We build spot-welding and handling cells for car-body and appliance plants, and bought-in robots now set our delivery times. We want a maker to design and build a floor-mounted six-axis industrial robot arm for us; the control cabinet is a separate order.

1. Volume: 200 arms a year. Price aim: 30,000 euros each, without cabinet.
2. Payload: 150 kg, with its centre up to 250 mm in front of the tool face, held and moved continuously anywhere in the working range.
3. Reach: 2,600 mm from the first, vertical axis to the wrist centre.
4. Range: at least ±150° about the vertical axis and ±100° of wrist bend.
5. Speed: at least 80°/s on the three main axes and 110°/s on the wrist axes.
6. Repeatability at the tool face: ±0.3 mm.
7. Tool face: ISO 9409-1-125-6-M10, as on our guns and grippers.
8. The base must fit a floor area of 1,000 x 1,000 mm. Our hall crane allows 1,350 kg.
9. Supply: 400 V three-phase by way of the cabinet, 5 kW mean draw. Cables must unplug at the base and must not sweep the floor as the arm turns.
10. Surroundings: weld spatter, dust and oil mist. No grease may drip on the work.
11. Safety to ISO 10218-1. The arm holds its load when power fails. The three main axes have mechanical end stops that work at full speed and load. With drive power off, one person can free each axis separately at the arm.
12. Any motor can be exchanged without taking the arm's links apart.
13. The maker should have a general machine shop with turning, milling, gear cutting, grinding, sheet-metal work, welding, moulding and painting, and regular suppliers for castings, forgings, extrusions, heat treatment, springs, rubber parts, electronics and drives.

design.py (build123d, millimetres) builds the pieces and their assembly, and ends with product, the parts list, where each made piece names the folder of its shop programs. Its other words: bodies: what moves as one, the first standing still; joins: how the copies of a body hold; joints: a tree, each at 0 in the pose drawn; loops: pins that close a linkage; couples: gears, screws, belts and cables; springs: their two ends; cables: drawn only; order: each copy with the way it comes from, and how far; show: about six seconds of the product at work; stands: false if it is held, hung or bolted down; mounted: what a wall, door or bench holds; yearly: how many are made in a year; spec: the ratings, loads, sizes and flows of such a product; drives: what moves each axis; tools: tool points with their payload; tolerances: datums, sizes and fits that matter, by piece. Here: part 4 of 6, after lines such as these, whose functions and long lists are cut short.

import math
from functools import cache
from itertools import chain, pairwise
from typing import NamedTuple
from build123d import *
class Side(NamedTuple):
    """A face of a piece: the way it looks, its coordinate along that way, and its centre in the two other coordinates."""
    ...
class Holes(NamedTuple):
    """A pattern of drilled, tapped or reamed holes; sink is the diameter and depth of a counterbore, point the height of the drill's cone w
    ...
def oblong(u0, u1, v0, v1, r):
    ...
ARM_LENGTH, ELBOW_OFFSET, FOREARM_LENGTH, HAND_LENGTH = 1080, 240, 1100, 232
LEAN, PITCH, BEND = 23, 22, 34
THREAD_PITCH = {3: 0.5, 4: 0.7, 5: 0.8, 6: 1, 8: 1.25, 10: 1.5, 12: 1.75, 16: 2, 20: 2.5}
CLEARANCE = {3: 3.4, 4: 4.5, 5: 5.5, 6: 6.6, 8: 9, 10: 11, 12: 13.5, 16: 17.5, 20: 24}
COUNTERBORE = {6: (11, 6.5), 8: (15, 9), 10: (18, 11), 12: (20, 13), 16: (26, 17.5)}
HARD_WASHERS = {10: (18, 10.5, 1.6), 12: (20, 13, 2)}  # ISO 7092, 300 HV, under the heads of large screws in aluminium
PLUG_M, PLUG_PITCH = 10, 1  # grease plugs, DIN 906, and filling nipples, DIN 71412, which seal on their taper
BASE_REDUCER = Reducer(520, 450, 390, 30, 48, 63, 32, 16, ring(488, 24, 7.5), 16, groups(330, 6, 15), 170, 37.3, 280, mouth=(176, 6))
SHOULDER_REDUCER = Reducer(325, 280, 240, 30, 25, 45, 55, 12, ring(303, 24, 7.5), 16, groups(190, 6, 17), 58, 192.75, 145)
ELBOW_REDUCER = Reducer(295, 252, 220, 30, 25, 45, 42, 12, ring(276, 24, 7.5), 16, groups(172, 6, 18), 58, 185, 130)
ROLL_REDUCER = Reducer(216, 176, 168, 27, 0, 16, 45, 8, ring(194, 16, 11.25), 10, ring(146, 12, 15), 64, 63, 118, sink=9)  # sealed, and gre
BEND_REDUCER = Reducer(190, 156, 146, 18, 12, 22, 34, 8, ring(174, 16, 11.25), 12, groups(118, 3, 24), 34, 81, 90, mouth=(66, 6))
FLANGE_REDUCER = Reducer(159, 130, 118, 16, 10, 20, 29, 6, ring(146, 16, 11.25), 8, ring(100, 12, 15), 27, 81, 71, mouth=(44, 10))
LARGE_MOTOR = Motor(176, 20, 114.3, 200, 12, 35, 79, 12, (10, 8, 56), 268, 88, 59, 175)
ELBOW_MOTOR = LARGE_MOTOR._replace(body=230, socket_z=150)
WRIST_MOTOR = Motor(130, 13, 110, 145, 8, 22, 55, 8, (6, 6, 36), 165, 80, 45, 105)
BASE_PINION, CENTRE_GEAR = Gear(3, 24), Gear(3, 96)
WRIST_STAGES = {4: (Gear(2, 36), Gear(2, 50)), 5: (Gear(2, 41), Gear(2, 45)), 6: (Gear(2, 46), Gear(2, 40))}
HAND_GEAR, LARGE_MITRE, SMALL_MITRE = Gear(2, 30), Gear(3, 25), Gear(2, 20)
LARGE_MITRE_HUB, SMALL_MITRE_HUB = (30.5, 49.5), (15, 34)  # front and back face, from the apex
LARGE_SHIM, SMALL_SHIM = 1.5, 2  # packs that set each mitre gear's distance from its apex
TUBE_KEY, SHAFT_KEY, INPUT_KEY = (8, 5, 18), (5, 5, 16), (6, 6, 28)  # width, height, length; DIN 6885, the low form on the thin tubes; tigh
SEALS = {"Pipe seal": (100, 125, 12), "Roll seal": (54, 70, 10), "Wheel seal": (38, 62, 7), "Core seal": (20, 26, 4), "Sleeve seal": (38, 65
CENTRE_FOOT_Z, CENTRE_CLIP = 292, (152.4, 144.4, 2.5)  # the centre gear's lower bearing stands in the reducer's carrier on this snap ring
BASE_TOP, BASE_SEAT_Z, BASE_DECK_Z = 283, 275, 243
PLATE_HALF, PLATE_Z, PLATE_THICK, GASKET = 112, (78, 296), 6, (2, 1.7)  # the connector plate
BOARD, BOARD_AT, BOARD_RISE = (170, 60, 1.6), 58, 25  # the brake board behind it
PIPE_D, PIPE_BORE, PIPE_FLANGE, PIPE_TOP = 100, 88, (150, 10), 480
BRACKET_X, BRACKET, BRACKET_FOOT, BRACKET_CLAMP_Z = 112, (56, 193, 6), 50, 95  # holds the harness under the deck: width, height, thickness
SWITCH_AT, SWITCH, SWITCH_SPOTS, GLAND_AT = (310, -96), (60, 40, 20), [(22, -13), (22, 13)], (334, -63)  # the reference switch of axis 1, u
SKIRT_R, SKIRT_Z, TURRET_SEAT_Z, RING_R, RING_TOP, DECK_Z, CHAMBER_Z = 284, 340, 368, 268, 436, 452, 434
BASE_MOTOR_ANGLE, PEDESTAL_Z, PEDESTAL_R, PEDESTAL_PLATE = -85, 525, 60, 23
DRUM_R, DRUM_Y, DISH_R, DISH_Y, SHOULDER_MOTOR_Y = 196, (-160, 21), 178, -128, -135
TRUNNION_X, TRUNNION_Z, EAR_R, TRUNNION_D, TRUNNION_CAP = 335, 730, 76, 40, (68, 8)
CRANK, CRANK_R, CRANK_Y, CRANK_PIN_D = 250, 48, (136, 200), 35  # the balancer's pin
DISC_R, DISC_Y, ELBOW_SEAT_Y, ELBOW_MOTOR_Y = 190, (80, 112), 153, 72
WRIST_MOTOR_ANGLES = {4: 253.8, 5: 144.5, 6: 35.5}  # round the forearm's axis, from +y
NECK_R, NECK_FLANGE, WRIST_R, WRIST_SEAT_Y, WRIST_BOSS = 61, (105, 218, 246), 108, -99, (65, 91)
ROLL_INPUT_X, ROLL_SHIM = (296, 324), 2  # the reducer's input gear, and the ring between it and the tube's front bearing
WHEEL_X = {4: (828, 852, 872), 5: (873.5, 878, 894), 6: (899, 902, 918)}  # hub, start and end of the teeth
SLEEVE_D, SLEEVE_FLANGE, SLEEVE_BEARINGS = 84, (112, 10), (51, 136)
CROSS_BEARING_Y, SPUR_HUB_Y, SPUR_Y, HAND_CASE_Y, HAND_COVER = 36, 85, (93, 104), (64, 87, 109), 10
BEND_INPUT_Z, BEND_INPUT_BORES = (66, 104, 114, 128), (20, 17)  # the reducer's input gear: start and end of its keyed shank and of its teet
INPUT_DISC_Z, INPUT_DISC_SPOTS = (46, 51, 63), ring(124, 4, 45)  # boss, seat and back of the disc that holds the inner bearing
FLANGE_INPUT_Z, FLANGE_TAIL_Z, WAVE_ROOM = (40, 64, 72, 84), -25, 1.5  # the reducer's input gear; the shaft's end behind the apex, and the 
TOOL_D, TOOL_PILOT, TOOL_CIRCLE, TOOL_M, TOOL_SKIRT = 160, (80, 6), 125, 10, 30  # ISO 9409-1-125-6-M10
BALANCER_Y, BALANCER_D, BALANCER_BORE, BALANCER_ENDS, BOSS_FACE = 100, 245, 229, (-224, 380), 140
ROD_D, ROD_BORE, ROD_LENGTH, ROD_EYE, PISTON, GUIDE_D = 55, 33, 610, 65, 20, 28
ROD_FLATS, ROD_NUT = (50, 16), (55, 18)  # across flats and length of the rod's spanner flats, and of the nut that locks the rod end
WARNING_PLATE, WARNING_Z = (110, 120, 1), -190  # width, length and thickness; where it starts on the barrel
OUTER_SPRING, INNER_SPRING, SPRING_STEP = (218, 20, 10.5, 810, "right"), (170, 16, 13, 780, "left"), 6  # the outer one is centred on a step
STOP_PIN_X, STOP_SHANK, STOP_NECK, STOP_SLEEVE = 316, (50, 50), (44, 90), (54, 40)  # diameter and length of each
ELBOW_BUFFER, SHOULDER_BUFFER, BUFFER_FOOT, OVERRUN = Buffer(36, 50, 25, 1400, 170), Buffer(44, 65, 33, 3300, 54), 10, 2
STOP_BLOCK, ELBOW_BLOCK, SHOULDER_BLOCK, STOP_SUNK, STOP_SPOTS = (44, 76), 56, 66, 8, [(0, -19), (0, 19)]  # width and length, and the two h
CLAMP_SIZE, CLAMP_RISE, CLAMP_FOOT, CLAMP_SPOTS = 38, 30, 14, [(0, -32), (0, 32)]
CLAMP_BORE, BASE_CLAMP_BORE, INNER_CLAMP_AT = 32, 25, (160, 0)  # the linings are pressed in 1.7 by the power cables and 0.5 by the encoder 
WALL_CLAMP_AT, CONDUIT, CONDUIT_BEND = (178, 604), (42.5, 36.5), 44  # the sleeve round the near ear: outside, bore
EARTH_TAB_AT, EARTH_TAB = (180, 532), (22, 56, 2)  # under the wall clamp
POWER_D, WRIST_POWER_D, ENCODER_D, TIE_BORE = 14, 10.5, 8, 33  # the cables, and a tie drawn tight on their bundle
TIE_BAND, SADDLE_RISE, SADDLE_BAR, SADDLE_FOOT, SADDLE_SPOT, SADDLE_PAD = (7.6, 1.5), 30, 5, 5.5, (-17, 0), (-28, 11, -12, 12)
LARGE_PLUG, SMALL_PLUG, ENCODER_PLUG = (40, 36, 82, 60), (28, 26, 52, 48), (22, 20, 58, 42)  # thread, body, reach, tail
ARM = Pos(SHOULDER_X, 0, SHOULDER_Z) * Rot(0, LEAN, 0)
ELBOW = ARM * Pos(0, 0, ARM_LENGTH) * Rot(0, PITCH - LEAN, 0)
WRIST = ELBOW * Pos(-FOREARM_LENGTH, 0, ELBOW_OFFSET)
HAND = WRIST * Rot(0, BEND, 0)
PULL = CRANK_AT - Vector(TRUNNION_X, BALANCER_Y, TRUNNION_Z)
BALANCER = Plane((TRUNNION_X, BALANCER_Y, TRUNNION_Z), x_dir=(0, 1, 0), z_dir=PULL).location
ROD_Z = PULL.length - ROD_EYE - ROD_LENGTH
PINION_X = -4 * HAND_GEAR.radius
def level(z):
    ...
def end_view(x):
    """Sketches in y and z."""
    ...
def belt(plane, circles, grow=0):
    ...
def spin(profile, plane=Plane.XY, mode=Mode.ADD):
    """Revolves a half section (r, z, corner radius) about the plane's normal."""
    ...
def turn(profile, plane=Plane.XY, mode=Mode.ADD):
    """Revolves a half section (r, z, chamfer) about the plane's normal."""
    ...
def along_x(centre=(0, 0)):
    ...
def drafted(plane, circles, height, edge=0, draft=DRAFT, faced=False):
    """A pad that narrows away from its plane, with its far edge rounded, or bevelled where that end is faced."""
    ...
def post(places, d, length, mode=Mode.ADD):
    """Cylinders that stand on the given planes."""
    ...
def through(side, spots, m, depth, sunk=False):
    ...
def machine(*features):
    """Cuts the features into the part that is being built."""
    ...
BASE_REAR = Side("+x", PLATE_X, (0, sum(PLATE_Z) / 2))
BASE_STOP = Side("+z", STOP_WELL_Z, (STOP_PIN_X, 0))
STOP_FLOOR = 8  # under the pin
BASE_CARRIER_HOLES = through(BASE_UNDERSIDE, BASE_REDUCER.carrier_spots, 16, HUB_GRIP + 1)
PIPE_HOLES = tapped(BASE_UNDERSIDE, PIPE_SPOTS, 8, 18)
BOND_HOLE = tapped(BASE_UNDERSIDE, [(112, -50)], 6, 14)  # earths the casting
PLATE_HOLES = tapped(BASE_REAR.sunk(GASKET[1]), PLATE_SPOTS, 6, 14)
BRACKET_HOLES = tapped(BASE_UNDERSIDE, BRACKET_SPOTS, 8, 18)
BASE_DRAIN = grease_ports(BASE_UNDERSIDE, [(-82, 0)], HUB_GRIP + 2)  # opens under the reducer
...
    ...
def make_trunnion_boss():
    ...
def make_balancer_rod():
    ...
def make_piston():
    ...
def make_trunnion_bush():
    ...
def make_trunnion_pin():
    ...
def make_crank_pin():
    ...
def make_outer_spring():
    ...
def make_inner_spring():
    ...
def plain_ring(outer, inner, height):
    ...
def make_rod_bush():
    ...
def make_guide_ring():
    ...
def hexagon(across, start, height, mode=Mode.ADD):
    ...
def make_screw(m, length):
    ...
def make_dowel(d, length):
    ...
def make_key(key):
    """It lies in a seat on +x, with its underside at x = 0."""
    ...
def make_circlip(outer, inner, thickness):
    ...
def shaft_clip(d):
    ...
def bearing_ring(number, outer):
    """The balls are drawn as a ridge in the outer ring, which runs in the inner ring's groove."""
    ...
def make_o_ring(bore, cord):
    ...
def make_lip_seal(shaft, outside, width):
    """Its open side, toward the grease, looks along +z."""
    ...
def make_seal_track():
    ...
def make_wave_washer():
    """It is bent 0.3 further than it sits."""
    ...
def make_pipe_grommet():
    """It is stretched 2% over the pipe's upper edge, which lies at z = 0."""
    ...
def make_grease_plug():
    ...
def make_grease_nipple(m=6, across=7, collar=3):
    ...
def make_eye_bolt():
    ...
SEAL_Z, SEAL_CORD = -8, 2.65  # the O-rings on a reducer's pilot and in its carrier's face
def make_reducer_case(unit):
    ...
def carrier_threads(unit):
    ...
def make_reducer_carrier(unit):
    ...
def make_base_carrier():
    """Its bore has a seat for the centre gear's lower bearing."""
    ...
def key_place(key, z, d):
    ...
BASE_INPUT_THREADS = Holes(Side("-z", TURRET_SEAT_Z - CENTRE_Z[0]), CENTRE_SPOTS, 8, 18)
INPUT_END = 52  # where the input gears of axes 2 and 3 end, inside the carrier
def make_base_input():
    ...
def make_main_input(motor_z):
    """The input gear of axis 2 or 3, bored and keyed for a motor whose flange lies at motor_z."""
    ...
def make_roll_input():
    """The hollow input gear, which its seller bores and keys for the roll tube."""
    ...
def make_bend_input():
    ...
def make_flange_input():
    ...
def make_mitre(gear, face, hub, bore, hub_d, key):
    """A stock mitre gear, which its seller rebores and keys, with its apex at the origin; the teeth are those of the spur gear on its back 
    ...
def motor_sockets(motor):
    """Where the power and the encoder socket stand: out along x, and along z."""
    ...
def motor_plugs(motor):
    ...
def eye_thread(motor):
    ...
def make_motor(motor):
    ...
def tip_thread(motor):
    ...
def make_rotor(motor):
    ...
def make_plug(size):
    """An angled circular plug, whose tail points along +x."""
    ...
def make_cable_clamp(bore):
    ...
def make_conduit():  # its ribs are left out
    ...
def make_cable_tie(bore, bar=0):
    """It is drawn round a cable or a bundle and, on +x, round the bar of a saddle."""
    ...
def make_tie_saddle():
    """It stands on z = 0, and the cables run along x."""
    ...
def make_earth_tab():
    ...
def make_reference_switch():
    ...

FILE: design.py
def make_gland():
    with BuildPart() as gland:
        spin([(2.5, -8), (6, -8), (6, 5.5), (8.3, 5.5), (8.3, 22, 4), (2.5, 22)])
        hexagon(15, 0, 3.5)
        Cylinder(2.5, 10, mode=Mode.SUBTRACT)
    return gland.part


@cache
def make_buffer(buffer):
    """Its screw's head lies deeper than the stroke."""
    hole, well, r = CLEARANCE[8] / 2, COUNTERBORE[8][0] / 2, buffer.d / 2
    with BuildPart() as piece:
        spin([(hole, 0), (r, 0, 2), (r, buffer.length, 4), (well, buffer.length, 1), (well, BUFFER_FOOT), (hole, BUFFER_FOOT)])
    return piece.part


def make_rod_end():
    """Its eye lies at the origin, about x; the shank points to -z."""
    with BuildPart() as end:
        turn([(0, -10.5), (41, -10.5, 1.5), (41, 10.5, 1.5), (0, 10.5)], along_x())
        turn([(0, -ROD_END_LENGTH), (ROD_THREAD[0] / 2, -ROD_END_LENGTH, 2), (ROD_THREAD[0] / 2, -44), (10, -34), (0, -34)])
        Sphere(23.55, mode=Mode.SUBTRACT)
    return end.part


def make_rod_nut():
    with BuildPart() as nut:
        hexagon(ROD_NUT[0], 0, ROD_NUT[1])
        turn(tube(1.16 * ROD_NUT[0], ROD_THREAD[0], 0, ROD_NUT[1], 2), mode=Mode.INTERSECT)
    return nut.part


def make_breather():
    with BuildPart() as breather:
        turn([(0, -7), (PLUG_M / 2, -7, 0.5), (PLUG_M / 2, 5), (8, 5), (8, 12, 2), (0, 12)])
        hexagon(17, 0, 5)
    return breather.part


def make_warning_plate():
    """It is bent to the upper side of the balancer's barrel."""
    width, length, thick = WARNING_PLATE
    with BuildPart() as sign:
        add(plain_ring(BALANCER_D + 2 * thick, BALANCER_D, length))
        Box(width, BALANCER_D, 3 * length, align=(Align.CENTER, Align.MAX, Align.CENTER), mode=Mode.INTERSECT)
    return sign.part


def make_rod_end_ball():
    with BuildPart() as ball:
        Sphere(23.5)
        Box(25, 60, 60, mode=Mode.INTERSECT)
        post([Side("+x", -20).plane()], CRANK_PIN_D, 40, Mode.SUBTRACT)
    return ball.part


def make_socket(n, columns, rows):
    """Its two locking levers stand open."""
    (w, h), (span, rise) = SOCKET_CUTOUTS[n], SOCKET_SCREWS[n]
    half, end = w / 2 + 4, rise / 2
    with BuildPart() as socket:
        extrude(belt(Plane.XY, oblong(-half, half, -end - 5, end + 5, 4)), 4)
        extrude(belt(level(4), oblong(-half, half, 5 - end, end - 5, 4)), 25)
        for sign in (-1, 1):
            peg, bar = (sign * (end - 16), 16), (sign * (end + 11), 22)
            extrude([belt(end_view(x), [(*peg, 7), (*bar, 4)]) for x in (-half - 5, half + 2)], 3)
            for at, d in ((peg, 6), (bar, 7)):
                post([Side("+x", -half - 4, at).plane()], d, 2 * half + 8)
        extrude(belt(Plane.XY, oblong(1 - w / 2, w / 2 - 1, 1 - h / 2, h / 2 - 1, 2)), -SOCKET_DEPTH)
        extrude(belt(level(29), oblong(1 - w / 2, w / 2 - 1, 1 - h / 2, h / 2 - 1, 2)), -16, mode=Mode.SUBTRACT)
        with Locations(level(12)), GridLocations((w - 12) / (columns - 1), (h - 14) / (rows - 1), columns, rows):
            Cylinder(1.2, 12, mode=Mode.SUBTRACT)
        machine(through(Side("+z", 4), [(u * span / 2, v * end) for u in (-1, 1) for v in (-1, 1)], 4, 5))
    return socket.part


def make_battery_box():
    with BuildPart() as box:
        extrude(belt(Plane.XY, oblong(-48, 48, -18, 18, 6)), 4)
        add(drafted(level(4), oblong(-34, 34, -18, 18, 4), 18, 3))
        machine(through(Side("+z", 4), [(-42, 0), (42, 0)], 4, 5))
    return box.part


@cache
def make_button():
    with BuildPart() as button:
        turn([(0, -14), (4.75, -14), (4.75, -PLATE_THICK), (3.5, -PLATE_THICK), (3.5, 3), (2, 3), (2, 8), (0, 8)])
        with Locations(*[(x, 0, -16.4) for x in BUTTON_LEADS]):
            Box(2, 0.6, 5.2)
    return button.part


@cache
def make_button_nut():
    with BuildPart() as nut:
        hexagon(10, 0, 2)
        Cylinder(3.5, 10, mode=Mode.SUBTRACT)
    return nut.part


# Where everything sits
def axle(frame, origin, axis, toward, angle=0):
    """A place whose z lies along an axis of the frame, turned by an angle from the given direction."""
    return frame * Plane(origin, x_dir=toward, z_dir=axis).location * Rot(0, 0, angle)


def meshed(angle, gear, mate, bearing):
    """The angle of a spur gear's tooth, given that of its mate's and the bearing from the mate to it."""
    return bearing + 180 + 180 / gear.teeth - (angle - bearing) * mate.teeth / gear.teeth


def seated(side, frame=Location()):
    return frame * side.plane().location


X, Y, Z = Vector(1, 0, 0), Vector(0, 1, 0), Vector(0, 0, 1)
GROUND = Location()
REDUCERS = {"Base": BASE_REDUCER, "Shoulder": SHOULDER_REDUCER, "Elbow": ELBOW_REDUCER, "Roll": ROLL_REDUCER, "Bend": BEND_REDUCER, "Flange": FLANGE_REDUCER}
CASE_AT = {"Base": seated(TURRET_SEAT), "Shoulder": seated(DRUM_BACK), "Elbow": seated(ELBOW_BACK, ELBOW), "Roll": seated(NOSE, ELBOW), "Bend": seated(WRIST_SEAT, WRIST), "Flange": seated(HAND_SEAT, HAND)}
CARRIER_AT = CASE_AT | {"Shoulder": seated(Side("+y", DRUM_Y[1]), ARM), "Elbow": seated(Side("+y", ELBOW_SEAT_Y, (0, ARM_LENGTH)), ARM), "Bend": seated(WRIST_SEAT, HAND)}
MOTORS = {1: LARGE_MOTOR, 2: LARGE_MOTOR, 3: ELBOW_MOTOR, 4: WRIST_MOTOR, 5: WRIST_MOTOR, 6: WRIST_MOTOR}
MOTOR_AT = {1: axle(GROUND, PEDESTAL.point(), Z, -X), 2: seated(DISH), 3: seated(ELBOW_PAD, ELBOW), **{n: axle(ELBOW, WRIST_MOTOR_SEATS[n].point(), X, Y if n == 6 else -Y) for n in (4, 5, 6)}}
ROTOR_AT = MOTOR_AT | {1: axle(GROUND, PEDESTAL.point(), Z, X, meshed(0, BASE_PINION, CENTRE_GEAR, BASE_MOTOR_ANGLE))}
ROTOR_AT |= {n: axle(ELBOW, WRIST_MOTOR_SEATS[n].point(), X, Y, meshed(180 * (n == 5), *WRIST_STAGES[n], a)) for n, a in WRIST_MOTOR_ANGLES.items()}
SHOULDER_MOTOR_Z, ELBOW_MOTOR_Z = SHOULDER_MOTOR_Y - DRUM_Y[1], ELBOW_MOTOR_Y - ELBOW_SEAT_Y

SHAFTS, BEND_SHAFT_AT = axle(WRIST, (0, 0, 0), X, Y), axle(WRIST, (0, 0, 0), X, -Y)
BEND_INPUT_AT = axle(WRIST, (0, 0, 0), -Y, X, 180 / LARGE_MITRE.teeth)
INPUT_DISC_AT = axle(WRIST, (0, 0, 0), -Y, X)
CROSS_ANGLE = 180 / SMALL_MITRE.teeth - BEND
IDLER_ANGLE = meshed(CROSS_ANGLE, HAND_GEAR, HAND_GEAR, 180)
PINION_ANGLE = meshed(IDLER_ANGLE, HAND_GEAR, HAND_GEAR, 180)
CROSS_AT = [axle(HAND, (0, 0, 0), Y, X, CROSS_ANGLE), axle(HAND, (PINION_X, 0, 0), Y, X, PINION_ANGLE)]
IDLER_AT = axle(HAND, (PINION_X / 2, 0, 0), Y, X, IDLER_ANGLE)
FLANGE_INPUT_AT = axle(HAND, (PINION_X, 0, 0), -X, Y, 180 / SMALL_MITRE.teeth - PINION_ANGLE + 180)
SMALL_MITRES_AT = [SHAFTS, *CROSS_AT, FLANGE_INPUT_AT]
TOOL_AT = CASE_AT["Flange"] * Pos(0, 0, FLANGE_REDUCER.face)

ROD_AT = BALANCER * Pos(0, 0, ROD_Z)
EYE_AT = BALANCER * Pos(0, 0, PULL.length)
BOSSES_AT = [axle(BALANCER, (0, 0, 0), sign * X, Z) for sign in (-1, 1)]
CRANK_PIN_AT = seated(CRANK_FACE.sunk(-25), ARM)
STOPS_AT = [seated(side, ARM) * Rot(0, 0, stop.heading) for side, stop in zip(ARM_STOPS, STOPS)]
BUFFERS_AT = [seated(face, ELBOW) for face in ELBOW_LUG_FACES] + [seated(face) for face in SHOULDER_LUG_FACES]
BRACKET_AT = axle(GROUND, (BRACKET_X, -BRACKET[2] / 2, BASE_DECK_Z), Y, -Z)
SWITCH_PLACE, GLAND_PLACE, EYE_BOLT_AT = seated(SWITCH_HOLES.side), seated(GLAND_HOLE.side), seated(eye_thread(LARGE_MOTOR).side, MOTOR_AT[2])
CLAMPED = [(TURRET_CLAMP_HOLES[1], GROUND), (ARM_CLAMP_HOLES[0], ARM), (ARM_CLAMP_HOLES[1], ARM), (FOREARM_CLAMP_HOLES, ELBOW), *[(holes, BRACKET_AT) for holes in BRACKET_CLAMP_HOLES]]
CLAMPS_AT = [seated(TURRET_CLAMP_HOLES[0].side), *[seated(holes.side, frame) * Rot(0, 0, 90) for holes, frame in CLAMPED], seated(TURRET_CLAMP_HOLES[2].side)]
TIES_AT = [ELBOW * tie.location for tie in TIE_PLANES]
MARKERS = [  # a white tie tells the power cables of motors 1 to 3 apart: body, frame, place and heading
    ("turret", GROUND, (-152, -176, 578), (-0.4, -0.3, 0.85)), ("turret", GROUND, (-172, -272, 556), (-0.55, -0.65, 0.5)), ("forearm", ELBOW, (10, -176, 204), X)]
PANEL = seated(BASE_REAR)
BOARD_PLACE = PANEL * Pos(0, BOARD_AT, PLATE_THICK - BOARD_RISE) * Rot(0, 180, 0)
PLUG_TAILS = {1: (-Z, -Z), 2: (-Y, -Y), 3: (Y, Y), 4: ((0, -0.8, -0.6), Z), 5: ((0, 0.8, -0.6), Z), 6: ((0, 0.5, -0.87), (0, 0.8, -0.6))}  # power and encoder, in the motor's frame
PLUG_AT = {n: [axle(MOTOR_AT[n], (x, 0, z), X, tail) for (x, z), tail in zip(motor_sockets(motor), PLUG_TAILS[n])] for n, motor in MOTORS.items()}
PLUGGED = [
    ("turret", GROUND, TURRET_PORTS[1:]), ("forearm", ELBOW, FOREARM_PORTS[1:]), ("hand", HAND, HAND_PORTS), ("wrist", WRIST, [WRIST_PORT]), ("hand", HAND, [COVER_PORTS]), ("base", GROUND, [BASE_DRAIN])]
PLUGS = [(body, frame * place) for body, frame, ports in PLUGGED for holes in ports for place in holes.places()]
NIPPLES = [(body, frame * holes.places()[0]) for body, frame, holes in (("turret", GROUND, TURRET_PORTS[0]), ("forearm", ELBOW, FOREARM_PORTS[0]), ("hand", HAND, SIDE_PORT))]
LIP_SEALS_AT = {
    "Pipe seal": Pos(0, 0, DECK_Z + 14) * Rot(180, 0, 0), "Roll seal": SHAFTS * Pos(0, 0, ROLL_BEARING_X - 1 - SEALS["Roll seal"][2]), "Wheel seal": SHAFTS * Pos(0, 0, WHEEL_X[4][1]),
    "Core seal": SHAFTS * Pos(0, 0, CORE_SEAL_X), "Sleeve seal": SHAFTS * Pos(0, 0, SLEEVE_SEAL_X + SEALS["Sleeve seal"][2]) * Rot(180, 0, 0), "Hand seal": CROSS_AT[0] * Pos(0, 0, HAND_SEAL_Y)}
END_WASHERS = {12: (44, 13.5, 4), 8: (28, 9, 3), 5: (18, 5.5, 2)}  # DIN 440
WASHERS_AT = {
    12: [ROTOR_AT[1] * Pos(0, 0, PINION_SEAT) * Rot(180, 0, 0), seated(CRANK_BACK, ARM)],
    8: [ROTOR_AT[n] * Pos(0, 0, WRIST_PINIONS[n].profile[0][1]) * Rot(180, 0, 0) for n in (4, 5, 6)],
    5: [at * Pos(0, 0, SMALL_MITRE_HUB[0]) * Rot(180, 0, 0) for at in SMALL_MITRES_AT[:3]],
}


def on(frame, holes, grip=0):
    """The places of the screws in a pattern: above tapped holes by the grip, or on the floors of counterbores."""
    return [frame * place for place in holes.places(grip - (holes.sink[1] if holes.sink else 0))]


def on_washers(m, *numbers):
    return [WASHERS_AT[m][k] * Pos(0, 0, END_WASHERS[m][2]) for k in numbers]


EARTHS_AT = on(PANEL, EARTH_HOLE) + on(GROUND, BOND_HOLE)
PLATE_PINS_AT, SIDE_PINS_AT = on(ELBOW, CASE_DOWEL_HOLES, -10), on(HAND, SIDE_DOWEL_HOLES, -20)
HARD_WASHERS_AT = {12: on(HAND, SIDE_CARRIER_HOLES), 10: on(HAND, SIDE_PLATE_HOLES)}

# Socket screws: thread, length, the body that they ride on, and their places. All are of class 12.9, and those named so are set with thread locker.
# In iron and steel they are tightened to class (M8 37, M10 73, M12 128, M16 318 N m); in and on aluminium to M8 24, M10 48 and M12 84 N m
SCREWS = {
    "Base case screw": (16, 55, "turret", on(GROUND, BASE_CASE_HOLES, BASE_REDUCER.flange)),
    "Base carrier screw": (16, 55, "base", on(GROUND, BASE_CARRIER_HOLES)),
    "Pipe screw": (8, 25, "base", on(GROUND, PIPE_HOLES, PIPE_FLANGE[1])),
    "Centre gear screw": (8, 35, "centre gear", on(GROUND, CENTRE_GEAR_HOLES)),
    "Base motor screw": (12, 40, "turret", on(GROUND, BASE_MOTOR_HOLES, LARGE_MOTOR.flange)),
    "Base pinion screw, thread lock": (12, 55, "rotor 1", on_washers(12, 0)),
    "Shoulder case screw": (12, 50, "turret", on(GROUND, SHOULDER_CASE_HOLES, SHOULDER_REDUCER.flange)),
    "Shoulder carrier screw": (16, 55, "lower arm", on(ARM, ARM_CARRIER_HOLES[0])),
    "Shoulder motor screw": (12, 35, "turret", on(GROUND, SHOULDER_MOTOR_HOLES, LARGE_MOTOR.flange)),
    "Shoulder input screw": (12, 150, "rotor 2", [CASE_AT["Shoulder"] * Pos(0, 0, INPUT_END)]),
    "Elbow case screw": (12, 60, "forearm", on(ELBOW, ELBOW_CASE_HOLES, ELBOW_REDUCER.flange)),
    "Elbow carrier screw": (16, 55, "lower arm", on(ARM, ARM_CARRIER_HOLES[1])),
    "Elbow motor screw": (12, 45, "forearm", on(ELBOW, ELBOW_MOTOR_HOLES, ELBOW_MOTOR.flange)),
    "Elbow input screw": (12, 80, "rotor 3", [CASE_AT["Elbow"] * Pos(0, 0, INPUT_END)]),
    "Motor plate screw": (8, 25, "forearm", on(ELBOW, MOTOR_PLATE_HOLES)),
    "Retainer screw, thread lock": (6, 20, "forearm", on(SHAFTS, RETAINER_HOLES)),
    "Wrist motor screw": (8, 25, "forearm", on(ELBOW, WRIST_MOTOR_HOLES, WRIST_MOTOR.flange)),
    "Roll pinion screw, thread lock": (8, 55, "rotor 4", on_washers(8, 0)),
    "Bend pinion screw, thread lock": (8, 30, "rotor 5", on_washers(8, 1)),
    "Flange pinion screw, thread lock": (8, 20, "rotor 6", on_washers(8, 2)),
    "Roll case screw": (8, 40, "forearm", on(ELBOW, ROLL_CASE_HOLES, ROLL_REDUCER.flange - ROLL_REDUCER.sink)),
    "Roll carrier screw": (10, 30, "wrist", on(WRIST, Holes(Side("-x", NECK_FLANGE[1]), ROLL_REDUCER.carrier_spots, 10, 0))),
    "Sleeve screw, thread lock": (6, 16, "wrist", on(SHAFTS, SLEEVE_SCREW_HOLES)),
    "Bend case screw": (8, 35, "wrist", on(WRIST, BEND_CASE_HOLES, BEND_REDUCER.flange)),
    "Bend carrier screw, thread lock": (12, 30, "hand", on(HAND, SIDE_CARRIER_HOLES, HARD_WASHERS[12][2])),
    "Side plate screw": (10, 35, "hand", on(HAND, SIDE_PLATE_HOLES, HARD_WASHERS[10][2])),
    "Hand cover screw, thread lock": (6, 12, "hand", on(HAND, HAND_COVER_HOLES)),
    "Flange case screw": (6, 30, "hand", on(HAND, FLANGE_CASE_HOLES, FLANGE_REDUCER.flange)),
    "Flange carrier screw": (8, 25, "flange", on(TOOL_AT, TOOL_CARRIER_HOLES)),
    "Tool screw": (TOOL_M, 10, "flange", on(TOOL_AT, TOOL_THREADS)[4:]),  # two plug their holes until a tool is fitted
    "Core shaft screw, thread lock": (5, 12, "core shaft", on_washers(5, 0)),
    "Cross shaft screw, thread lock": (5, 12, "cross shaft", on_washers(5, 1)),
    "Pinion shaft screw, thread lock": (5, 12, "pinion shaft", on_washers(5, 2)),
    "Input disc screw, thread lock": (6, 16, "wrist", on(INPUT_DISC_AT, INPUT_DISC_SCREW_HOLES)),
    "Near trunnion screw": (6, 20, "turret", on(GROUND, TRUNNION_HOLES[0], TRUNNION_CAP[1])),
    "Far trunnion screw": (6, 20, "turret", on(GROUND, TRUNNION_HOLES[1], TRUNNION_CAP[1])),
    "Crank pin screw, thread lock": (12, 25, "lower arm", on_washers(12, 1)),
    "Base stop screw": (10, 25, "base", [seated(BASE_STOP.sunk(STOP_SHANK[1] + STOP_FLOOR)._replace(way="-z"))]),
    "Arm stop screw": (16, 65, "lower arm", [place for at in STOPS_AT[:2] for place in on(at, STOP_HOLES[ELBOW_BLOCK])]),
    "Shoulder stop screw": (16, 75, "lower arm", [place for at in STOPS_AT[2:] for place in on(at, STOP_HOLES[SHOULDER_BLOCK])]),
    "Elbow buffer screw": (8, 25, "forearm", [at * Pos(0, 0, BUFFER_FOOT) for at in BUFFERS_AT[:2]]),
    "Shoulder buffer screw": (8, 25, "turret", [at * Pos(0, 0, BUFFER_FOOT) for at in BUFFERS_AT[2:]]),
    "Wall clamp screw": (6, 25, "turret", on(GROUND, TURRET_CLAMP_HOLES[0], CLAMP_FOOT)),
    "Deck clamp screw": (6, 25, "turret", on(GROUND, TURRET_CLAMP_HOLES[1], CLAMP_FOOT)),
    "Inner clamp screw": (6, 25, "turret", on(GROUND, TURRET_CLAMP_HOLES[2], CLAMP_FOOT)),
    "Saddle screw": (6, 16, "forearm", [on(ELBOW, holes, SADDLE_FOOT)[0] for holes in SADDLE_THREADS]),
    "Earth tab screw": (6, 12, "turret", on(GROUND, EARTH_TAB_HOLE, EARTH_TAB[2])),
    "Arm clamp screw": (6, 25, "lower arm", on(ARM, ARM_CLAMP_HOLES[0], CLAMP_FOOT) + on(ARM, ARM_CLAMP_HOLES[1], CLAMP_FOOT)),
    "Forearm clamp screw": (6, 25, "forearm", on(ELBOW, FOREARM_CLAMP_HOLES, CLAMP_FOOT)),
    "Bracket screw": (8, 20, "base", on(GROUND, BRACKET_HOLES, BRACKET[2])),
    "Left clamp screw": (6, 20, "base", on(BRACKET_AT, BRACKET_CLAMP_HOLES[0], CLAMP_FOOT)),
    "Right clamp screw": (6, 20, "base", on(BRACKET_AT, BRACKET_CLAMP_HOLES[1], CLAMP_FOOT)),
    "Switch screw": (5, 30, "base", on(GROUND, SWITCH_HOLES, SWITCH[2])),
    "Guard screw": (4, 20, "base", on(PANEL, GUARD_THREADS, GUARD_THICK)),
    "Connector plate screw": (6, 16, "base", on(GROUND, PLATE_HOLES, GASKET[1] + PLATE_THICK)),
    "Socket screw": (4, 10, "base", on(PANEL, SOCKET_HOLES, 4) + on(PANEL, BATTERY_HOLES, 4)),
    "Earth screw": (6, 8, "base", on(PANEL, EARTH_HOLE, 1.7)),
    "Base earth screw": (6, 12, "base", on(GROUND, BOND_HOLE, 1.7)),
    "Board screw": (3, 8, "base", on(BOARD_PLACE, Holes(Side("+z", BOARD[2]), BOARD_SPOTS, 3, 0))),
}

# Ball bearings: number, then for each its place and the copies that carry its outer and inner ring
BEARING_SETS = {
    "Centre bearing": (6824, [(Pos(0, 0, DECK_Z - 16), "Turret-1", "Centre gear-1"), (Pos(0, 0, CENTRE_FOOT_Z), "Base reducer carrier-1", "Base reducer input-1")]),
    "Roll bearing": (6010, [(SHAFTS * Pos(0, 0, x), "Forearm-1", "Roll tube-1") for x in (ROLL_BEARING_X, FRONT_BEARING_X)]),
    "Tube bearing": (6007, [(SHAFTS * Pos(0, 0, x), "Bearing sleeve-1", "Bend tube-1") for x in SLEEVE_BEARINGS]),
    "Wheel bearing": (16007, [(SHAFTS * Pos(0, 0, WHEEL_BEARING_X), "Roll wheel-1", "Bend tube-1")]),
    "Core bearing": (6803, [(SHAFTS * Pos(0, 0, x + 5 * k), "Bend tube-1", "Core shaft-1") for x in (NOSE_BEARINGS_X, TAIL_BEARINGS_X) for k in (0, 1)]),
    "Cross bearing": (6204, [(at * Pos(0, 0, CROSS_BEARING_Y + 14 * k), casting, f"Cross shaft-{n + 1}") for n, (at, casting) in enumerate(zip(CROSS_AT, ("Wrist body-1", "Hand-1"))) for k in (0, 1)]),
    "Hand bearing": (6813, [(CROSS_AT[0] * Pos(0, 0, HAND_BEARING_Y), "Hand-1", "Wrist body-1")]),
    "Idler bearing": (6202, [(IDLER_AT * Pos(0, 0, IDLER_BEARING_Y), "Idler gear-1", "Idler stud-1")]),
    "Disc bearing": (6907, [(BEND_INPUT_AT * Pos(0, 0, INPUT_DISC_Z[1]), "Input disc-1", "Bend input shaft-1")]),
    "Pilot bearing": (6002, [(BEND_INPUT_AT * Pos(0, 0, BEND_PILOT_Z), "Side plate-1", "Bend input shaft-1")]),
    "Flange bearing": (6901, [(FLANGE_INPUT_AT * Pos(0, 0, z), seat, "Flange input shaft-1") for z, seat in ((FLANGE_TAIL_Z, "Hand-1"), (FLANGE_PILOT_Z, "Tool flange-1"))]),
}
# These rings slide in their seats, between shoulders or beside a bearing that is held; all other rings are pressed
SLIDING = (
    "Centre bearing outer", "Roll bearing outer-2", "Tube bearing outer", "Wheel bearing outer", "Core bearing outer-3", "Core bearing outer-4", "Cross bearing outer", "Hand bearing outer",
    "Idler bearing inner", "Disc bearing outer", "Pilot bearing outer", "Flange bearing outer")
OPEN_BEARINGS = (6824, 16007)  # they run in the gears' grease; the others have two rubber seals

# Parallel keys: the key, then for each its shaft's place, its seat and its shaft
SMALL_SHAFTS = [(SHAFTS, CORE_SHAFT, "Core shaft-1"), *[(at, CROSS_SHAFT, f"Cross shaft-{n}") for n, at in enumerate(CROSS_AT, 1)], (FLANGE_INPUT_AT, FLANGE_INPUT_SHAFT, "Flange input shaft-1")]
LARGE_SHAFTS = [(SHAFTS, ROLL_SHAFT, "Roll tube-1"), (BEND_SHAFT_AT, BEND_SHAFT, "Bend tube-1"), (BEND_INPUT_AT, BEND_INPUT_SHAFT, "Bend input shaft-1")]
KEY_SETS = {
    "Tube key": (TUBE_KEY, [(at, seat, copy) for at, shaft, copy in LARGE_SHAFTS for seat in shaft.keys if seat[0] == TUBE_KEY]),
    "Input key": (INPUT_KEY, [(BEND_INPUT_AT, BEND_INPUT_SHAFT.keys[1], "Bend input shaft-1")]),
    "Mitre key": (SHAFT_KEY, [(at, shaft.keys[0], copy) for at, shaft, copy in SMALL_SHAFTS]),
    "Gear key": (SHAFT_KEY, [(at, shaft.keys[1], copy) for at, shaft, copy in SMALL_SHAFTS]),
}


def screws(name):
    m, length, _, places = SCREWS[name]
    return [place * make_screw(m, length) for place in places]


def rings(name, outer):
    number, fitted = BEARING_SETS[name]
    return [place * bearing_ring(number, outer) for place, *_ in fitted]


def keys(name):
    key, fitted = KEY_SETS[name]
    return [at * key_place(*seat) * make_key(key) for at, seat, _ in fitted]


def lip_seal(name):
    return LIP_SEALS_AT[name] * make_lip_seal(*SEALS[name])


def case(name):
    return CASE_AT[name] * make_reducer_case(REDUCERS[name])


def carrier(name):
    return CARRIER_AT[name] * make_reducer_carrier(REDUCERS[name])


def face_seal(name):
    return CARRIER_AT[name] * Pos(0, 0, REDUCERS[name].face - 1) * make_o_ring(REDUCERS[name].face_seal, SEAL_CORD)


def case_seal(name):
    return CASE_AT[name] * Pos(0, 0, SEAL_Z) * make_o_ring(REDUCERS[name].body_d - 4, SEAL_CORD)


if __name__ == "__main__":
    large_mitre = make_mitre(LARGE_MITRE, 15, LARGE_MITRE_HUB, 35, 48, TUBE_KEY)
    small_mitre = make_mitre(SMALL_MITRE, 9, SMALL_MITRE_HUB, MITRE_BORE, 24, SHAFT_KEY)
    cross_shaft, hand_spur, elbow_block, shoulder_block = make_cross_shaft(), make_hand_gear(), make_stop_block(), make_shoulder_stop_block()
    boss, trunnion_bush, trunnion_pin, nipple, rod_bush = make_trunnion_boss(), make_trunnion_bush(), make_trunnion_pin(), make_grease_nipple(), make_rod_bush()
    assembly = Compound(children=[
        GROUND * make_base(),  # Base-1
        GROUND * make_turret(),  # Turret-1
        ARM * make_lower_arm(),  # Lower arm-1
        ELBOW * make_forearm(),  # Forearm-1
        WRIST * make_wrist_body(),  # Wrist body-1
        HAND * make_hand(),  # Hand-1
        ELBOW * make_motor_plate(),  # Motor plate-1
        HAND * make_side_plate(),  # Side plate-1
        HAND * make_hand_cover(),  # Hand cover-1
        TOOL_AT * make_tool_flange(),  # Tool flange-1
        GROUND * make_cable_pipe(),  # Cable pipe-1
        GROUND * make_pipe_flange(),  # Pipe flange-1
        case("Base"),  # Base reducer case-1
        CARRIER_AT["Base"] * make_base_carrier(),  # Base reducer carrier-1
        case_seal("Base"),  # Base reducer seal-1
        face_seal("Base"),  # Base carrier seal-1
        case("Shoulder"),  # Shoulder reducer case-1
        carrier("Shoulder"),  # Shoulder reducer carrier-1
        case_seal("Shoulder"),  # Shoulder reducer seal-1
        face_seal("Shoulder"),  # Shoulder carrier seal-1
        case("Elbow"),  # Elbow reducer case-1
        carrier("Elbow"),  # Elbow reducer carrier-1
        case_seal("Elbow"),  # Elbow reducer seal-1
        face_seal("Elbow"),  # Elbow carrier seal-1
        case("Roll"),  # Roll reducer case-1
        carrier("Roll"),  # Roll reducer carrier-1
        case_seal("Roll"),  # Roll reducer seal-1
        face_seal("Roll"),  # Roll carrier seal-1
        case("Bend"),  # Bend reducer case-1
        carrier("Bend"),  # Bend reducer carrier-1
        case_seal("Bend"),  # Bend reducer seal-1
        face_seal("Bend"),  # Bend carrier seal-1
        case("Flange"),  # Flange reducer case-1
        carrier("Flange"),  # Flange reducer carrier-1
        case_seal("Flange"),  # Flange reducer seal-1
        face_seal("Flange"),  # Flange carrier seal-1
        CASE_AT["Base"] * make_base_input(),  # Base reducer input-1
        CASE_AT["Shoulder"] * make_main_input(SHOULDER_MOTOR_Z),  # Shoulder reducer input-1
        CASE_AT["Elbow"] * make_main_input(ELBOW_MOTOR_Z),  # Elbow reducer input-1
        CASE_AT["Roll"] * make_roll_input(),  # Roll reducer input-1
        BEND_INPUT_AT * make_bend_input(),  # Bend reducer input-1
        FLANGE_INPUT_AT * make_flange_input(),  # Flange reducer input-1
        *[MOTOR_AT[n] * make_motor(LARGE_MOTOR) for n in (1, 2)],  # Large motor
        *[ROTOR_AT[n] * make_rotor(LARGE_MOTOR) for n in (1, 2)],  # Large motor rotor
        MOTOR_AT[3] * make_motor(ELBOW_MOTOR),  # Elbow motor-1
        ROTOR_AT[3] * make_rotor(ELBOW_MOTOR),  # Elbow motor rotor-1
        *[MOTOR_AT[n] * make_motor(WRIST_MOTOR) for n in (4, 5, 6)],  # Wrist motor
        *[ROTOR_AT[n] * make_rotor(WRIST_MOTOR) for n in (4, 5, 6)],  # Wrist motor rotor
        *[MOTOR_AT[n] * Pos(0, 0, -0.8) * make_o_ring(LARGE_MOTOR.pilot_d, 2) for n in (1, 2, 3)],  # Large motor seal
        *[MOTOR_AT[n] * Pos(0, 0, -0.8) * make_o_ring(WRIST_MOTOR.pilot_d, 2) for n in (4, 5, 6)],  # Wrist motor seal
        *[PLUG_AT[n][0] * make_plug(LARGE_PLUG) for n in (1, 2, 3)],  # Large power plug
        *[PLUG_AT[n][0] * make_plug(SMALL_PLUG) for n in (4, 5, 6)],  # Small power plug
        *[PLUG_AT[n][1] * make_plug(ENCODER_PLUG) for n in MOTORS],  # Encoder plug
        GROUND * make_centre_gear(),  # Centre gear-1
        ROTOR_AT[1] * make_base_pinion(),  # Base pinion-1
        ROTOR_AT[4] * make_roll_pinion(),  # Roll pinion-1
        ROTOR_AT[5] * make_bend_pinion(),  # Bend pinion-1
        ROTOR_AT[6] * make_flange_pinion(),  # Flange pinion-1
        SHAFTS * make_roll_wheel(),  # Roll wheel-1
        BEND_SHAFT_AT * make_bend_wheel(),  # Bend wheel-1
        SHAFTS * make_flange_wheel(),  # Flange wheel-1
        SHAFTS * make_roll_tube(),  # Roll tube-1
        BEND_SHAFT_AT * make_bend_tube(),  # Bend tube-1
        SHAFTS * make_core_shaft(),  # Core shaft-1
        SHAFTS * make_bearing_sleeve(),  # Bearing sleeve-1
        SHAFTS * make_roll_retainer(),  # Roll retainer-1
        BEND_INPUT_AT * make_bend_input_shaft(),  # Bend input shaft-1
        INPUT_DISC_AT * make_input_disc(),  # Input disc-1
        FLANGE_INPUT_AT * make_flange_input_shaft(),  # Flange input shaft-1
        *[at * large_mitre for at in (BEND_SHAFT_AT, BEND_INPUT_AT)],  # Large mitre gear
        *[at * small_mitre for at in SMALL_MITRES_AT],  # Small mitre gear
        *[at * cross_shaft for at in CROSS_AT],  # Cross shaft
        *[at * hand_spur for at in CROSS_AT],  # Hand gear
        IDLER_AT * make_idler_gear(),  # Idler gear-1
        IDLER_AT * make_idler_stud(),  # Idler stud-1
        *[at * Pos(0, 0, z) * shaft_clip(35) for at, z in ((BEND_SHAFT_AT, LARGE_CLIP_Z), (BEND_INPUT_AT, LARGE_CLIP_Z), (BEND_SHAFT_AT, WHEEL_X[5][2] + 0.1))],  # Tube circlip
        SHAFTS * Pos(0, 0, ROLL_INPUT_X[0] - 2) * shaft_clip(50),  # Roll circlip-1
        *[at * Pos(0, 0, z) * shaft_clip(14) for at, z in ((SHAFTS, WHEEL_X[6][2] + 0.1), (FLANGE_INPUT_AT, SMALL_MITRE_HUB[0] - 1), (FLANGE_INPUT_AT, FLANGE_INPUT_Z[3] + 0.1))],  # Core circlip
        *[at * Pos(0, 0, z + 0.1) * shaft_clip(17) for at, z in (*[(at, SPUR_Y[1]) for at in CROSS_AT], (BEND_INPUT_AT, BEND_INPUT_Z[3]))],  # Gear circlip
        IDLER_AT * Pos(0, 0, IDLER_BEARING_Y + 11) * shaft_clip(15),  # Idler circlip-1
        *[at * Pos(0, 0, CROSS_COLLAR) * make_circlip(49.5, 41, 1.75) for at in CROSS_AT],  # Bore circlip
        INPUT_DISC_AT * Pos(0, 0, INPUT_DISC_Z[1] - 2) * make_circlip(58, 50, 2),  # Disc circlip-1
        Pos(0, 0, CENTRE_FOOT_Z - CENTRE_CLIP[2]) * make_circlip(*CENTRE_CLIP),  # Centre circlip-1
        CROSS_AT[0] * Pos(0, 0, HAND_CLIP_Y) * make_circlip(*HAND_CLIP),  # Hand circlip-1
        *[at * plain_ring(*END_WASHERS[12]) for at in WASHERS_AT[12]],  # Large end washer
        *[at * plain_ring(*END_WASHERS[8]) for at in WASHERS_AT[8]],  # Pinion washer
        *[at * plain_ring(*END_WASHERS[5]) for at in WASHERS_AT[5]],  # Mitre washer
        *[at * plain_ring(*HARD_WASHERS[12]) for at in HARD_WASHERS_AT[12]],  # Carrier washer
        *[at * plain_ring(*HARD_WASHERS[10]) for at in HARD_WASHERS_AT[10]],  # Side plate washer
        SHAFTS * Pos(0, 0, SMALL_MITRE_HUB[1]) * plain_ring(19, MITRE_BORE + 0.1, SMALL_SHIM),  # Mitre shim-1
        *[at * Pos(0, 0, SMALL_MITRE_HUB[1]) * plain_ring(24, MITRE_BORE + 0.1, SMALL_SHIM) for at in CROSS_AT],  # Cross shim
        *[at * Pos(0, 0, z) * plain_ring(41, 35.1, LARGE_SHIM) for at in (BEND_SHAFT_AT, BEND_INPUT_AT) for z in (LARGE_MITRE_HUB[1], LARGE_MITRE_HUB[0] - LARGE_SHIM)],  # Large shim
        SHAFTS * Pos(0, 0, WHEEL_X[4][2]) * plain_ring(41, 35.1, WHEEL_X[5][0] - WHEEL_X[4][2]),  # Wheel spacer-1
        SHAFTS * Pos(0, 0, ROLL_INPUT_X[1]) * plain_ring(58, 50.1, ROLL_SHIM),  # Roll spacer-1
        FLANGE_INPUT_AT * Pos(0, 0, FLANGE_PILOT_Z + PILOT_WIDTH) * plain_ring(23.8, 17, WAVE_ROOM),  # Flange shim-1
        FLANGE_INPUT_AT * Pos(0, 0, FLANGE_TAIL_Z - WAVE_ROOM) * make_wave_washer(),  # Wave washer-1
        *rings("Centre bearing", True),  # Centre bearing outer
        *rings("Centre bearing", False),  # Centre bearing inner
        *rings("Roll bearing", True),  # Roll bearing outer
        *rings("Roll bearing", False),  # Roll bearing inner
        *rings("Tube bearing", True),  # Tube bearing outer
        *rings("Tube bearing", False),  # Tube bearing inner
        *rings("Core bearing", True),  # Core bearing outer
        *rings("Core bearing", False),  # Core bearing inner
        *rings("Cross bearing", True),  # Cross bearing outer
        *rings("Cross bearing", False),  # Cross bearing inner
        *rings("Hand bearing", True),  # Hand bearing outer
        *rings("Hand bearing", False),  # Hand bearing inner
        *rings("Idler bearing", True),  # Idler bearing outer
        *rings("Idler bearing", False),  # Idler bearing inner
        *rings("Wheel bearing", True),  # Wheel bearing outer
        *rings("Wheel bearing", False),  # Wheel bearing inner
        *rings("Disc bearing", True),  # Disc bearing outer
        *rings("Disc bearing", False),  # Disc bearing inner
        *rings("Pilot bearing", True),  # Pilot bearing outer
        *rings("Pilot bearing", False),  # Pilot bearing inner
        *rings("Flange bearing", True),  # Flange bearing outer
        *rings("Flange bearing", False),  # Flange bearing inner
        *keys("Tube key"),  # Tube key
        *keys("Input key"),  # Input key
        *keys("Mitre key"),  # Mitre key
        *keys("Gear key"),  # Gear key
        lip_seal("Pipe seal"),  # Pipe seal-1
        lip_seal("Roll seal"),  # Roll seal-1
        lip_seal("Wheel seal"),  # Wheel seal-1
        lip_seal("Core seal"),  # Core seal-1
        lip_seal("Sleeve seal"),  # Sleeve seal-1
        lip_seal("Hand seal"),  # Hand seal-1
        CROSS_AT[0] * Pos(0, 0, TRACK_Y) * make_seal_track(),  # Seal track-1
        SHAFTS * Pos(0, 0, SLEEVE_RING_X) * make_o_ring(SLEEVE_D - 4, SEAL_CORD),  # Sleeve ring-1
        Pos(0, 0, BASE_DECK_Z + 0.8) * make_o_ring(PIPE_D, 2),  # Pipe flange seal-1
        Pos(0, 0, PIPE_TOP) * make_pipe_grommet(),  # Pipe grommet-1
        PLATE_PINS_AT[0] * make_dowel(8, 24),  # Plate dowel-1
        PLATE_PINS_AT[1] * make_dowel(8, 24),  # Plate dowel-2
        *[at * make_dowel(10, 45) for at in SIDE_PINS_AT],  # Side dowel
        *[at * make_grease_plug() for _, at in PLUGS],  # Grease plug
        *[at * make_grease_nipple(PLUG_M, 11, 5) for _, at in NIPPLES],  # Filling nipple
        EYE_BOLT_AT * make_eye_bolt(),  # Eye bolt-1
        BALANCER * make_balancer_barrel(),  # Balancer barrel-1
        BALANCER * make_balancer_head(),  # Balancer head-1
        BALANCER * make_balancer_cap(),  # Balancer cap-1
        BALANCER * make_guide_tube(),  # Guide tube-1
        BALANCER * Pos(0, 0, GUIDE_RING_Z) * make_guide_ring(),  # Guide ring-1
        BALANCER * Pos(0, 0, GUIDE_RING_Z + GUIDE_RING_LENGTH) * make_lip_seal(ROD_D - 0.2, GUIDE_RING_D, WIPER),  # Rod wiper-1
        *[at * boss for at in BOSSES_AT],  # Trunnion boss
        *[at * Pos(0, 0, BOSS_FACE) * Rot(180, 0, 0) * trunnion_bush for at in BOSSES_AT],  # Trunnion bush
        *[seated(ear) * trunnion_pin for ear in EARS],  # Trunnion pin
        *[seated(ear.sunk(-TRUNNION_CAP[1])) * nipple for ear in EARS],  # Grease nipple
        ROD_AT * make_balancer_rod(),  # Balancer rod-1
        ROD_AT * make_piston(),  # Piston-1
        *[ROD_AT * Pos(0, 0, k * ROD_BUSH_LENGTH) * rod_bush for k in (0, 1)],  # Rod bush
        ROD_AT * Pos(0, 0, PISTON - SPRING_STEP) * make_outer_spring(),  # Outer spring-1
        ROD_AT * Pos(0, 0, PISTON) * make_inner_spring(),  # Inner spring-1
        EYE_AT * make_rod_end(),  # Rod end-1
        EYE_AT * make_rod_end_ball(),  # Rod end ball-1
        EYE_AT * Pos(0, 0, -ROD_EYE) * make_rod_nut(),  # Rod nut-1
        seated(VENT.side, BALANCER) * make_breather(),  # Breather-1
        BALANCER * Pos(0, 0, WARNING_Z) * make_warning_plate(),  # Warning plate-1
        CRANK_PIN_AT * make_crank_pin(),  # Crank pin-1
        *[at * elbow_block for at in STOPS_AT[:2]],  # Stop block
        *[at * shoulder_block for at in STOPS_AT[2:]],  # Shoulder stop block
        *[at * make_buffer(ELBOW_BUFFER) for at in BUFFERS_AT[:2]],  # Buffer
        *[at * make_buffer(SHOULDER_BUFFER) for at in BUFFERS_AT[2:]],  # Shoulder buffer
        seated(BASE_STOP) * make_stop_pin(),  # Stop pin-1
        seated(BASE_STOP.sunk(STOP_SLEEVE[1] + 2 - STOP_NECK[1])) * plain_ring(STOP_SLEEVE[0], STOP_NECK[0] - 0.5, STOP_SLEEVE[1]),  # Stop sleeve-1
        SWITCH_PLACE * make_reference_switch(),  # Reference switch-1
        GLAND_PLACE * make_gland(),  # Switch gland-1
        CLAMPS_AT[0] * make_cable_clamp(CONDUIT[0]),  # Wall clamp-1
        *[at * make_cable_clamp(CLAMP_BORE) for at in CLAMPS_AT[1:6]],  # Harness clamp
        *[at * make_cable_clamp(BASE_CLAMP_BORE) for at in CLAMPS_AT[6:]],  # Base clamp
        BRACKET_AT * make_harness_bracket(),  # Harness bracket-1
        GROUND * make_conduit(),  # Conduit-1
        *[at * make_cable_tie(TIE_BORE, SADDLE_BAR) for at in TIES_AT],  # Cable tie
        *[seated(pad, ELBOW) * make_tie_saddle() for pad in SADDLE_PADS],  # Tie saddle
        *[frame * Plane(point, z_dir=heading).location * make_cable_tie(POWER_D) for _, frame, point, heading in MARKERS],  # Marker tie
        seated(EARTH_TAB_HOLE.side) * make_earth_tab(),  # Earth tab-1
        PANEL * Pos(0, 0, -sum(GASKET) / 2) * make_plate_gasket(),  # Plate gasket-1
        PANEL * make_connector_plate(),  # Connector plate-1
        PANEL * Pos(0, 0, PLATE_THICK) * make_button_guard(),  # Button guard-1
        PANEL * Pos(*SOCKET_SPOTS[0], PLATE_THICK) * make_socket(0, 4, 5),  # Power socket-1
        PANEL * Pos(*SOCKET_SPOTS[1], PLATE_THICK) * make_socket(1, 6, 7),  # Signal socket-1
        PANEL * Pos(*BATTERY_AT, PLATE_THICK) * make_battery_box(),  # Battery box-1
        *[at * plain_ring(12, 6.4, 1) for at in EARTHS_AT],  # Earth terminal
        *[at * Pos(0, 0, 1) * plain_ring(11, 6.4, 0.7) for at in EARTHS_AT],  # Earth lock washer
        *[PANEL * Pos(*spot, PLATE_THICK) * make_button() for spot in BUTTON_SPOTS],  # Release button
        *[PANEL * Pos(*spot, PLATE_THICK) * make_button_nut() for spot in BUTTON_SPOTS],  # Button nut
        *[BOARD_PLACE * Pos(*spot, -BOARD_RISE) * plain_ring(4.2, 3, BOARD_RISE) for spot in BOARD_SPOTS],  # Standoff
        BOARD_PLACE * make_brake_board(),  # Brake board-1
        *screws("Base case screw"),  # Base case screw
        *screws("Base carrier screw"),  # Base carrier screw
        *screws("Pipe screw"),  # Pipe screw
        *screws("Centre gear screw"),  # Centre gear screw
        *screws("Base motor screw"),  # Base motor screw
        *screws("Base pinion screw, thread lock"),  # Base pinion screw, thread lock
        *screws("Shoulder case screw"),  # Shoulder case screw
        *screws("Shoulder carrier screw"),  # Shoulder carrier screw
        *screws("Shoulder motor screw"),  # Shoulder motor screw
        *screws("Shoulder input screw"),  # Shoulder input screw
        *screws("Elbow case screw"),  # Elbow case screw
        *screws("Elbow carrier screw"),  # Elbow carrier screw
        *screws("Elbow motor screw"),  # Elbow motor screw
        *screws("Elbow input screw"),  # Elbow input screw
        *screws("Motor plate screw"),  # Motor plate screw
        *screws("Retainer screw, thread lock"),  # Retainer screw, thread lock
        *screws("Wrist motor screw"),  # Wrist motor screw
        *screws("Roll pinion screw, thread lock"),  # Roll pinion screw, thread lock
        *screws("Bend pinion screw, thread lock"),  # Bend pinion screw, thread lock
        *screws("Flange pinion screw, thread lock"),  # Flange pinion screw, thread lock
        *screws("Roll case screw"),  # Roll case screw
        *screws("Roll carrier screw"),  # Roll carrier screw
        *screws("Sleeve screw, thread lock"),  # Sleeve screw, thread lock
        *screws("Bend case screw"),  # Bend case screw
        *screws("Bend carrier screw, thread lock"),  # Bend carrier screw, thread lock
        *screws("Side plate screw"),  # Side plate screw
        *screws("Hand cover screw, thread lock"),  # Hand cover screw, thread lock
        *screws("Flange case screw"),  # Flange case screw
        *screws("Flange carrier screw"),  # Flange carrier screw
        *screws("Tool screw"),  # Tool screw
        *screws("Core shaft screw, thread lock"),  # Core shaft screw, thread lock
        *screws("Cross shaft screw, thread lock"),  # Cross shaft screw, thread lock
        *screws("Pinion shaft screw, thread lock"),  # Pinion shaft screw, thread lock
        *screws("Input disc screw, thread lock"),  # Input disc screw, thread lock
        *screws("Near trunnion screw"),  # Near trunnion screw
        *screws("Far trunnion screw"),  # Far trunnion screw
        *screws("Crank pin screw, thread lock"),  # Crank pin screw, thread lock
        *screws("Base stop screw"),  # Base stop screw
        *screws("Arm stop screw"),  # Arm stop screw
        *screws("Shoulder stop screw"),  # Shoulder stop screw
        *screws("Elbow buffer screw"),  # Elbow buffer screw
        *screws("Shoulder buffer screw"),  # Shoulder buffer screw
        *screws("Wall clamp screw"),  # Wall clamp screw
        *screws("Deck clamp screw"),  # Deck clamp screw
        *screws("Inner clamp screw"),  # Inner clamp screw
        *screws("Saddle screw"),  # Saddle screw
        *screws("Earth tab screw"),  # Earth tab screw
        *screws("Arm clamp screw"),  # Arm clamp screw
        *screws("Forearm clamp screw"),  # Forearm clamp screw
        *screws("Bracket screw"),  # Bracket screw
        *screws("Left clamp screw"),  # Left clamp screw
        *screws("Right clamp screw"),  # Right clamp screw
        *screws("Switch screw"),  # Switch screw
        *screws("Guard screw"),  # Guard screw
        *screws("Connector plate screw"),  # Connector plate screw
        *screws("Socket screw"),  # Socket screw
        *screws("Earth screw"),  # Earth screw
        *screws("Base earth screw"),  # Base earth screw
        *screws("Board screw"),  # Board screw
    ])


# The product
ORANGE, BLACK, PAINTED_STEEL = "#ff9a14 paint", "black paint", "structural steel S355"
GEAR_STEEL, ALLOY_STEEL, IRON = "case-hardening steel 16MnCr5", "alloy steel 42CrMo4", "ductile iron"

MADE = {
    "Base": (IRON, ORANGE), "Turret": (IRON, ORANGE), "Lower arm": (IRON, ORANGE), "Forearm": ("aluminium A356", ORANGE), "Wrist body": (IRON, ORANGE), "Hand": (IRON, ORANGE),
    "Motor plate": ("aluminium 6061-T6", ORANGE), "Side plate": ("aluminium 7075-T6", ORANGE), "Hand cover": ("aluminium 6061-T6", ORANGE),
    "Tool flange": (ALLOY_STEEL, "blackened steel"), "Trunnion pin": (ALLOY_STEEL, "blackened steel"), "Crank pin": (ALLOY_STEEL, "blackened steel"),
    "Stop block": ("steel C45", "grey paint"), "Connector plate": ("mild steel S235", ORANGE), "Plate gasket": ("rubber NBR", "black rubber"), "Brake board": ("FR4", "green"),
    **{name: (GEAR_STEEL, "steel") for name in ("Centre gear", "Base pinion", "Roll pinion", "Bend pinion", "Flange pinion", "Roll wheel", "Bend wheel", "Flange wheel", "Hand gear", "Idler gear")},
    **{name: ("steel C45", "steel") for name in ("Roll tube", "Bend tube", "Idler stud", "Bearing sleeve", "Input disc")},
    **{name: (ALLOY_STEEL, "steel") for name in ("Core shaft", "Cross shaft", "Bend input shaft", "Flange input shaft")},
    **{name: (PAINTED_STEEL, ORANGE) for name in ("Balancer barrel", "Balancer head", "Balancer cap", "Trunnion boss")},
    **{name: (PAINTED_STEEL, "chrome") for name in ("Balancer rod", "Guide tube")},
    **{name: (PAINTED_STEEL, "zinc steel") for name in ("Cable pipe", "Pipe flange", "Stop pin")},
    "Piston": (PAINTED_STEEL, "steel"),
    "Trunnion bush": ("phosphor bronze", "bronze"), "Button guard": ("aluminium 5052-H32", "red paint"), "Harness bracket": ("mild steel S235", "zinc steel"),
    **{name: ("spring steel", "blackened steel") for name in ("Outer spring", "Inner spring")},
    "Roll retainer": ("steel C45", "steel"), "Shoulder stop block": ("steel C45", ORANGE),
}


def bought(name, material="steel", finish="steel", grams=0, threads=(), **words):
    return {"bought": name, "material": material, "finish": finish, **({"grams": grams} if grams else {}), **({"threads": list(threads)} if threads else {}), **words}


def thread(male, d, pitch, start, end):
    return {"male": male, "d": d, "pitch": pitch, "from": list(start), "to": list(end)}


def threads_of(holes):
    return [thread(False, holes.d, holes.pitch or THREAD_PITCH[holes.d], holes.side.point(spot), holes.side.point(spot, -holes.depth)) for spot in holes.spots]


def reducer_pieces(name, title, kilograms, finish, input_holes=None, shares=(450, 520, 30)):
    """The three parts of a reducer share its catalogue mass."""
    unit = REDUCERS[name]
    title = f"{title}, ratio {unit.ratio}"
    return {
        f"{name} reducer case": bought(title, finish=finish, grams=shares[0] * kilograms),
        f"{name} reducer carrier": bought(title, grams=shares[1] * kilograms, threads=threads_of(carrier_threads(unit))),
        f"{name} reducer input": bought(title, grams=shares[2] * kilograms, threads=threads_of(input_holes) if input_holes else ()),
        f"{name} reducer seal": bought(f"O-ring {unit.body_d - 4}x{SEAL_CORD} NBR", "rubber NBR", "black rubber"),
        f"{name} carrier seal": bought(f"O-ring {unit.face_seal}x{SEAL_CORD} NBR", "rubber NBR", "black rubber"),
    }


def motor_pieces(name, motor, title, kilograms):
    sockets = [thread(True, size[0], 1.5, (x, 0, z), (x + 15, 0, z)) for (x, z), size in zip(motor_sockets(motor), motor_plugs(motor))]
    return {name: bought(title, finish=BLACK, grams=750 * kilograms, threads=sockets + threads_of(eye_thread(motor))), f"{name} rotor": bought(title, grams=250 * kilograms, threads=threads_of(tip_thread(motor)))}


def plug_piece(title, size, grams):
    return bought(title, "aluminium", "#23261c paint", grams, [thread(False, size[0], 1.5, (0, 0, 1), (0, 0, 15))])


PAINTED_SCREWS = ("Base case screw", "Bend carrier screw, thread lock", "Side plate screw", "Roll carrier screw")
STOCK_BEARINGS = (6204, 6002, 6901)  # of normal clearance; the others are C3, which a ring's fit of 0.01 to 0.02 doesn't use up
ROD_END = "maintenance-free male rod end M36x3 with sealed spherical plain bearing GE 35 UK-2RS, hard chrome on PTFE fabric"
PIECES = {
    **{name: {"folder": name.lower().replace(" ", "_"), "material": material, "finish": finish} for name, (material, finish) in MADE.items()},
    **reducer_pieces("Base", "hollow cycloidal reducer size 520 with main bearings, 4900 N m", 154, ORANGE, BASE_INPUT_THREADS),
    **reducer_pieces("Shoulder", "cycloidal reducer RV-500N with main bearings, 4900 N m", 57, ORANGE),
    **reducer_pieces("Elbow", "cycloidal reducer RV-380N with main bearings, 3724 N m", 44, ORANGE),
    **reducer_pieces("Roll", "cycloidal reducer size 200 with hollow input and main bearings, 890 N m", 16, BLACK, shares=(290, 695, 15)),
    **reducer_pieces("Bend", "cycloidal reducer RV-80N with main bearings, 784 N m", 9.3, ORANGE),
    **reducer_pieces("Flange", "cycloidal reducer RV-42N with main bearings, 412 N m", 6.3, BLACK, shares=(457, 526, 17)),
    **motor_pieces("Large motor", LARGE_MOTOR, "AC servo motor 400 V 5.5 kW 35 N m, 3000 rpm at most, with 24 V brake 72 N m and absolute encoder", 27.5),
    **motor_pieces("Elbow motor", ELBOW_MOTOR, "AC servo motor 400 V 4.4 kW 28.4 N m, 3000 rpm at most, with 24 V brake 43 N m and absolute encoder", 23.5),
    **motor_pieces("Wrist motor", WRIST_MOTOR, "AC servo motor 400 V 1.8 kW 11.5 N m, 3000 rpm at most, with 24 V brake 20 N m and absolute encoder", 10.7),
    "Large motor seal": bought(f"O-ring {LARGE_MOTOR.pilot_d}x2 NBR", "rubber NBR", "black rubber"),
    "Wrist motor seal": bought(f"O-ring {WRIST_MOTOR.pilot_d}x2 NBR", "rubber NBR", "black rubber"),
    "Large power plug": plug_piece("keyed angled circular plug M40, 8 poles, 630 V 70 A", LARGE_PLUG, 260),
    "Small power plug": plug_piece("keyed angled circular plug, shell 18, 7 poles, 500 V 23 A", SMALL_PLUG, 120),
    "Encoder plug": plug_piece("keyed angled circular plug, shell 14, 10 poles", ENCODER_PLUG, 70),
    "Large mitre gear": bought("stock mitre gear, module 3, 25 teeth, case-hardened, bore 35 with keyway", GEAR_STEEL),
    "Small mitre gear": bought("stock mitre gear, module 2, 20 teeth, case-hardened, bore 14 with keyway", GEAR_STEEL),
    **{name: bought(f"circlip {size}", "spring steel", "blackened steel", flexible=True) for name, size in (
        ("Tube circlip", "DIN 471 35x1.5"), ("Roll circlip", "DIN 471 50x2"), ("Core circlip", "DIN 471 14x1"), ("Gear circlip", "DIN 471 17x1"), ("Idler circlip", "DIN 471 15x1"), ("Bore circlip", "DIN 472 47x1.75"),
        ("Disc circlip", "DIN 472 55x2"), ("Centre circlip", "for bores, light series SB 150x2.5"), ("Hand circlip", "for shafts, light series SW 65x1.5"))},
    **{name: bought(f"washer DIN 440 M{m}") for name, m in (("Large end washer", 12), ("Pinion washer", 8), ("Mitre washer", 5))},
    **{f"{name} {part}": {"bought": f"BEARING {number}"} if number in STOCK_BEARINGS else bought(f"ball bearing {number}{'-2RS' * (number not in OPEN_BEARINGS)} C3") for name, (number, _) in BEARING_SETS.items() for part in ("outer", "inner")},
    **{name: bought("parallel key DIN 6885 {}x{}x{}".format(*key)) for name, (key, _) in KEY_SETS.items()},
    **{name: bought(f"shim washers {size}, a pack of {pack} mm, chosen for the backlash") for name, size, pack in (
        ("Mitre shim", "14x19", SMALL_SHIM), ("Cross shim", "14x24", SMALL_SHIM), ("Large shim", "35x41", LARGE_SHIM), ("Flange shim", "17x24", WAVE_ROOM))},
